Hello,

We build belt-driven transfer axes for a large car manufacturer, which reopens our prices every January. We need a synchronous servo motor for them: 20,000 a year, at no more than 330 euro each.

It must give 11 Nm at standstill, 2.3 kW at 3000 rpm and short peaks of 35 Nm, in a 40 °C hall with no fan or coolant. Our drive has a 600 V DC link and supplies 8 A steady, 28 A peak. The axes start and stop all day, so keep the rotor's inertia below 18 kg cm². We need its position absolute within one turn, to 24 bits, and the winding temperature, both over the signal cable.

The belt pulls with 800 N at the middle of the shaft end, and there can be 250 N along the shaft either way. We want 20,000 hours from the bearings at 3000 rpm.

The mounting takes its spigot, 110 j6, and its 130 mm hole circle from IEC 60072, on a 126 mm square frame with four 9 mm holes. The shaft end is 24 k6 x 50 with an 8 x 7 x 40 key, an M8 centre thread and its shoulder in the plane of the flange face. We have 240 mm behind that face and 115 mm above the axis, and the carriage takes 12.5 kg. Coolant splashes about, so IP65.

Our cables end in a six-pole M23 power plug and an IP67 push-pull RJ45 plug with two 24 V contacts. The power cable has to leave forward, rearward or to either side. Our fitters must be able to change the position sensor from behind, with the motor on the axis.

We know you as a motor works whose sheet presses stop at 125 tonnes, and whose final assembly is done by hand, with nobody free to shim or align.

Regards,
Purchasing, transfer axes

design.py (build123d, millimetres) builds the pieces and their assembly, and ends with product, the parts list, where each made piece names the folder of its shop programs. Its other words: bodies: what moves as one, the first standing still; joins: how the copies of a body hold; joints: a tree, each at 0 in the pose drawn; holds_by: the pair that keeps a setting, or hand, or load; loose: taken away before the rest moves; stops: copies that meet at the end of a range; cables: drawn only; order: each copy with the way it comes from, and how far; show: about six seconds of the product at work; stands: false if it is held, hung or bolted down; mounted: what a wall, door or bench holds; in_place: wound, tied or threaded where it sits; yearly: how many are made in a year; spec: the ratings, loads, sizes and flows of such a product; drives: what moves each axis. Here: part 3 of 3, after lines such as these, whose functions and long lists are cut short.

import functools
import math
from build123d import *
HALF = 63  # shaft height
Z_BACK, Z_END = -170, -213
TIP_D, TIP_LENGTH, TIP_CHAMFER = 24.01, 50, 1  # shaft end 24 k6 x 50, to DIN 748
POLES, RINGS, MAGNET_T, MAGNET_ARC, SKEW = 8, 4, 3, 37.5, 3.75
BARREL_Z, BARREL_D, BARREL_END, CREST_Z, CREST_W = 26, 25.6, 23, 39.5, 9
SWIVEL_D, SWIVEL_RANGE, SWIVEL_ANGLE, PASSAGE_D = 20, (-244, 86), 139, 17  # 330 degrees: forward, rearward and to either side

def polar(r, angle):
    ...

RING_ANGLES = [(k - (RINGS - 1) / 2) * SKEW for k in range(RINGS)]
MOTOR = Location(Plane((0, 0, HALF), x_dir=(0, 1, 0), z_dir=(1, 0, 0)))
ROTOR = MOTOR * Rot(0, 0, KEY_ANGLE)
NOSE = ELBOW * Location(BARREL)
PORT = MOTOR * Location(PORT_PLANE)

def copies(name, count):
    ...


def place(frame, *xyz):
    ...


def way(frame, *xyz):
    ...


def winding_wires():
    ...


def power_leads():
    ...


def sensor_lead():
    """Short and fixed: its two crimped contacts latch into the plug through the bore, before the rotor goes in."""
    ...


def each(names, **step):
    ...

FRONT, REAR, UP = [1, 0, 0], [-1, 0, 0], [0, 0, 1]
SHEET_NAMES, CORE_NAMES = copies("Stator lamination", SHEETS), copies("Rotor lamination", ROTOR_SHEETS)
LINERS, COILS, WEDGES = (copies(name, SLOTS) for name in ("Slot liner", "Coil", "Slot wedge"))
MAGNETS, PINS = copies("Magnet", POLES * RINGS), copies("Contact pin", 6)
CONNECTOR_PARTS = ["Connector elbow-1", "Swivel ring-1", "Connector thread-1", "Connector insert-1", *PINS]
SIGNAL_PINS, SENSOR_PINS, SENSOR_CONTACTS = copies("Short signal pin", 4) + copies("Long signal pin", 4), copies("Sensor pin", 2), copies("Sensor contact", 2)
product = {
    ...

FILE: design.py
    # 4 coils of 32 turns a phase give 87 V per 1000 rpm, 1.43 Nm/A and 0.54 ohm: 11 Nm at standstill, 7.3 Nm at 3000 rpm, 35 Nm at 28 A as the iron saturates
    "drives": [{"joint": "shaft", "by": ["Coil-1", "Magnet-1"], "rated": 7.3, "peak": 35, "speed": 18000, "brake": False}],
    # Power: inverter with a 600 V DC link, 8 A steady and 28 A peak > M23 contacts 1, 2, 6 (U, V, W) > leads of 1.5 mm2 > four coils in series each > star splice
    # Earth: M23 earth contact > lead of 1.5 mm2 > ring terminal between serrated washers on the rear shield; the brake contacts 4 and 5 stay free
    # Bonding: rear shield > spring pins > welded stack; rear shield > tie screws > front shield > face screws > flange; rear shield > bare feet > encoder housing
    # Signal: 24 V, 0.1 A from the inverter > RJ45 socket > header > encoder board, whose converter gives 3.3 V to controller, transceiver and scanning chips
    # Screen: hood of the signal plug > body of the socket > its bare seat on the encoder housing; it is kept apart from the board's 0 V
    # Winding sensor: Pt1000 > pair > plug in the rear wall > header > divider on the board's 3.3 V
    # Protection: the inverter limits the current, and trips on the winding sensor and at 120 C in the board's controller; the board has a fuse and surge diodes
    # Stop: the inverter removes the torque; the motor has no brake, fan or stop button
    "cables": [*power_leads(), *winding_wires(), sensor_lead()],
    "order": [
        # Sheets are stacked to length, 90 +- 0.25 under the welding press: their number follows the strip's thickness
        *each(SHEET_NAMES[:1]), *each(SHEET_NAMES[1:], **{"from": FRONT, "travel": 5}),
        {"put": ["End insulator-1"], "from": FRONT, "travel": 15},
        {"put": ["End insulator-2"], "from": REAR, "travel": 15},
        {"put": LINERS, "from": FRONT, "travel": 115},
        {"put": COILS, "in_place": "wound"},
        {"put": WEDGES, "from": FRONT, "travel": 120},
        {"put": ["Star splice-1", "Winding sensor-1"], "from": REAR, "travel": 15},
        {"put": ["Impregnating resin-1"], "in_place": "poured"},  # the stator is dipped with its end faces and pin holes masked
        {"group": "rear end", "steps": [
            {"put": ["Rear shield-1"]},
            {"put": copies("Rear dowel", 2), "from": FRONT, "travel": 15},
            {"put": ["Encoder dowel-1"], "from": REAR, "travel": 10},
            {"put": ["Sensor plug-1", *SENSOR_CONTACTS], "from": REAR, "travel": 10},
            *each(["Lock washer-1", "Earth terminal-1", "Lock washer-2"], **{"from": FRONT, "travel": 35}),
            {"put": ["Earth screw-1"], "from": FRONT, "travel": 40},
            {"put": ["Wave spring-1"], "from": FRONT, "travel": 30}]},
        {"put": ["@rear end"], "from": REAR, "travel": 30},
        {"group": "front end", "steps": [{"put": ["Front shield-1"]}, {"put": copies("Front dowel", 2), "from": FRONT, "travel": 35}]},
        {"put": ["@front end"], "from": FRONT, "travel": 25},
        {"put": copies("Tie screw", 4), "from": FRONT, "travel": 135},
        {"group": "rotor and flange", "steps": [
            {"put": ["Shaft-1"]},
            # The sheets of a ring lie on pins through their holes, and go on as one packet, indexed from the keyway
            *each(["Balancing disc-1", *CORE_NAMES, "Balancing disc-2"], **{"from": REAR, "travel": 125}),
            # The magnets are magnetised once they are bonded and taped
            *[{"put": [magnet], "from": way(ROTOR, *polar(1, k * 360 / POLES + RING_ANGLES[k // POLES]), 0), "travel": 15} for k, magnet in enumerate(MAGNETS)],
            {"put": ["Bandage-1"], "in_place": "wound"},
            {"put": ["Rear bearing inner ring-1", "Rear bearing outer ring-1"], "from": REAR, "travel": 25},
            {"put": ["Coupling hub-1"], "from": REAR, "travel": 10},  # its tenon in line with the keyway
            {"put": ["Bearing retainer-1"], "from": FRONT, "travel": 85},
            {"put": ["Front bearing inner ring-1", "Front bearing outer ring-1"], "from": FRONT, "travel": 80},
            {"put": ["Circlip-1"], "from": FRONT, "travel": 65},
            {"put": ["Seal sleeve-1"], "from": FRONT, "travel": 65},
            {"put": ["Flange-1"], "from": FRONT, "travel": 80},
            {"put": copies("Sealing washer", 4), "from": FRONT, "travel": 15},
            {"put": copies("Hub screw", 4), "from": FRONT, "travel": 40}]},
        {"put": ["@rotor and flange"], "from": FRONT, "travel": 150},
        {"put": copies("Face screw", 8), "from": FRONT, "travel": 35},
        {"put": ["Shaft seal-1"], "from": FRONT, "travel": 60},
        {"put": ["Foot seal-1", "Lead bush-1"], "from": UP, "travel": 12},
        {"put": ["Connector foot-1"], "from": UP, "travel": 20},
        {"put": copies("Foot screw", 4), "from": UP, "travel": 20},
        {"put": CONNECTOR_PARTS, "from": UP, "travel": 20},
        {"put": ["Coupling insert-1"], "from": REAR, "travel": 20},
        {"put": ["Encoder gasket-1"], "from": REAR, "travel": 10},
        {"group": "encoder", "steps": [
            {"put": ["Encoder carrier-1"]},
            *[{"put": [f"Encoder bearing inner ring-{k}", f"Encoder bearing outer ring-{k}"], "from": FRONT, "travel": 20} for k in (1, 2)],
            {"put": ["Encoder spindle-1"], "from": REAR, "travel": 30},
            {"put": ["Coupling hub-2"], "from": FRONT, "travel": 10},
            # The disc is centred on its track under a microscope, with the spindle turning, before its adhesive is cured
            {"put": ["Code disc-1"], "from": REAR, "travel": 10},
            {"group": "board", "steps": [
                {"put": ["Encoder board-1"]},
                {"put": ["Signal header-1", *SIGNAL_PINS], "from": REAR, "travel": 10},
                {"put": ["Sensor header-1", *SENSOR_PINS], "from": FRONT, "travel": 10}]},
            {"put": ["@board"], "from": REAR, "travel": 25},
            {"put": copies("Board screw", 4), "from": REAR, "travel": 20},
            {"put": ["Encoder housing-1"], "from": REAR, "travel": 45},
            {"put": copies("Carrier screw", 2), "from": FRONT, "travel": 15},
            *each(["Socket seal-1", "Signal socket-1"], **{"from": way(PORT, 0, 0, 1), "travel": 45}),
            {"put": copies("Socket screw", 2), "from": way(PORT, 0, 0, 1), "travel": 45}]},
        # With the keyway up and the encoder's tenon toward its dowel hole, dowel, coupling, pilot and sensor contacts meet in one straight move
        {"put": ["@encoder"], "from": REAR, "travel": 20},
        {"put": copies("Housing screw", 4), "from": REAR, "travel": 45},
        {"put": ["Key-1"], "from": way(ROTOR, 1, 0, 0), "travel": 10},
        {"put": ["Dust cap-1"], "from": way(NOSE, 0, 0, 1), "travel": 20},
        {"put": ["Socket cap-1"], "from": way(PORT, 0, 0, 1), "travel": 10},
        {"put": ["Warning sign-1"], "from": UP, "travel": 10},
    ],
    "show": [{"move": {"swivel": -SWIVEL_ANGLE}, "seconds": 1}, {"move": {"shaft": 90}, "seconds": 0.6}, {"move": {"shaft": -180}, "seconds": 0.9},
             {"move": {"shaft": 1080}, "seconds": 2.5}, {"move": {"swivel": 0}, "seconds": 1}],
    "stands": False,
    "mounted": ["Flange-1"],
    "spec": {
        "grams": 11100, "size": [TIP_LENGTH - Z_END, 2 * HALF, 2 * HALF + CREST_Z + 1], "ip": 65, "volts": 600, "watts": 2300,
        "mates": [["Flange-1", "PCD 130"], ["Shaft-1", "M8"]],
        "loads": [{"on": "Shaft-1", "newtons": 800, "way": [0, 0, -1], "at": place(MOTOR, 0, 0, TIP_LENGTH / 2)},
                  {"on": "Shaft-1", "newtons": 250, "way": REAR, "at": place(MOTOR, 0, 0, TIP_LENGTH)},
                  {"joint": "shaft", "newton_metres": 35}],
    },
}
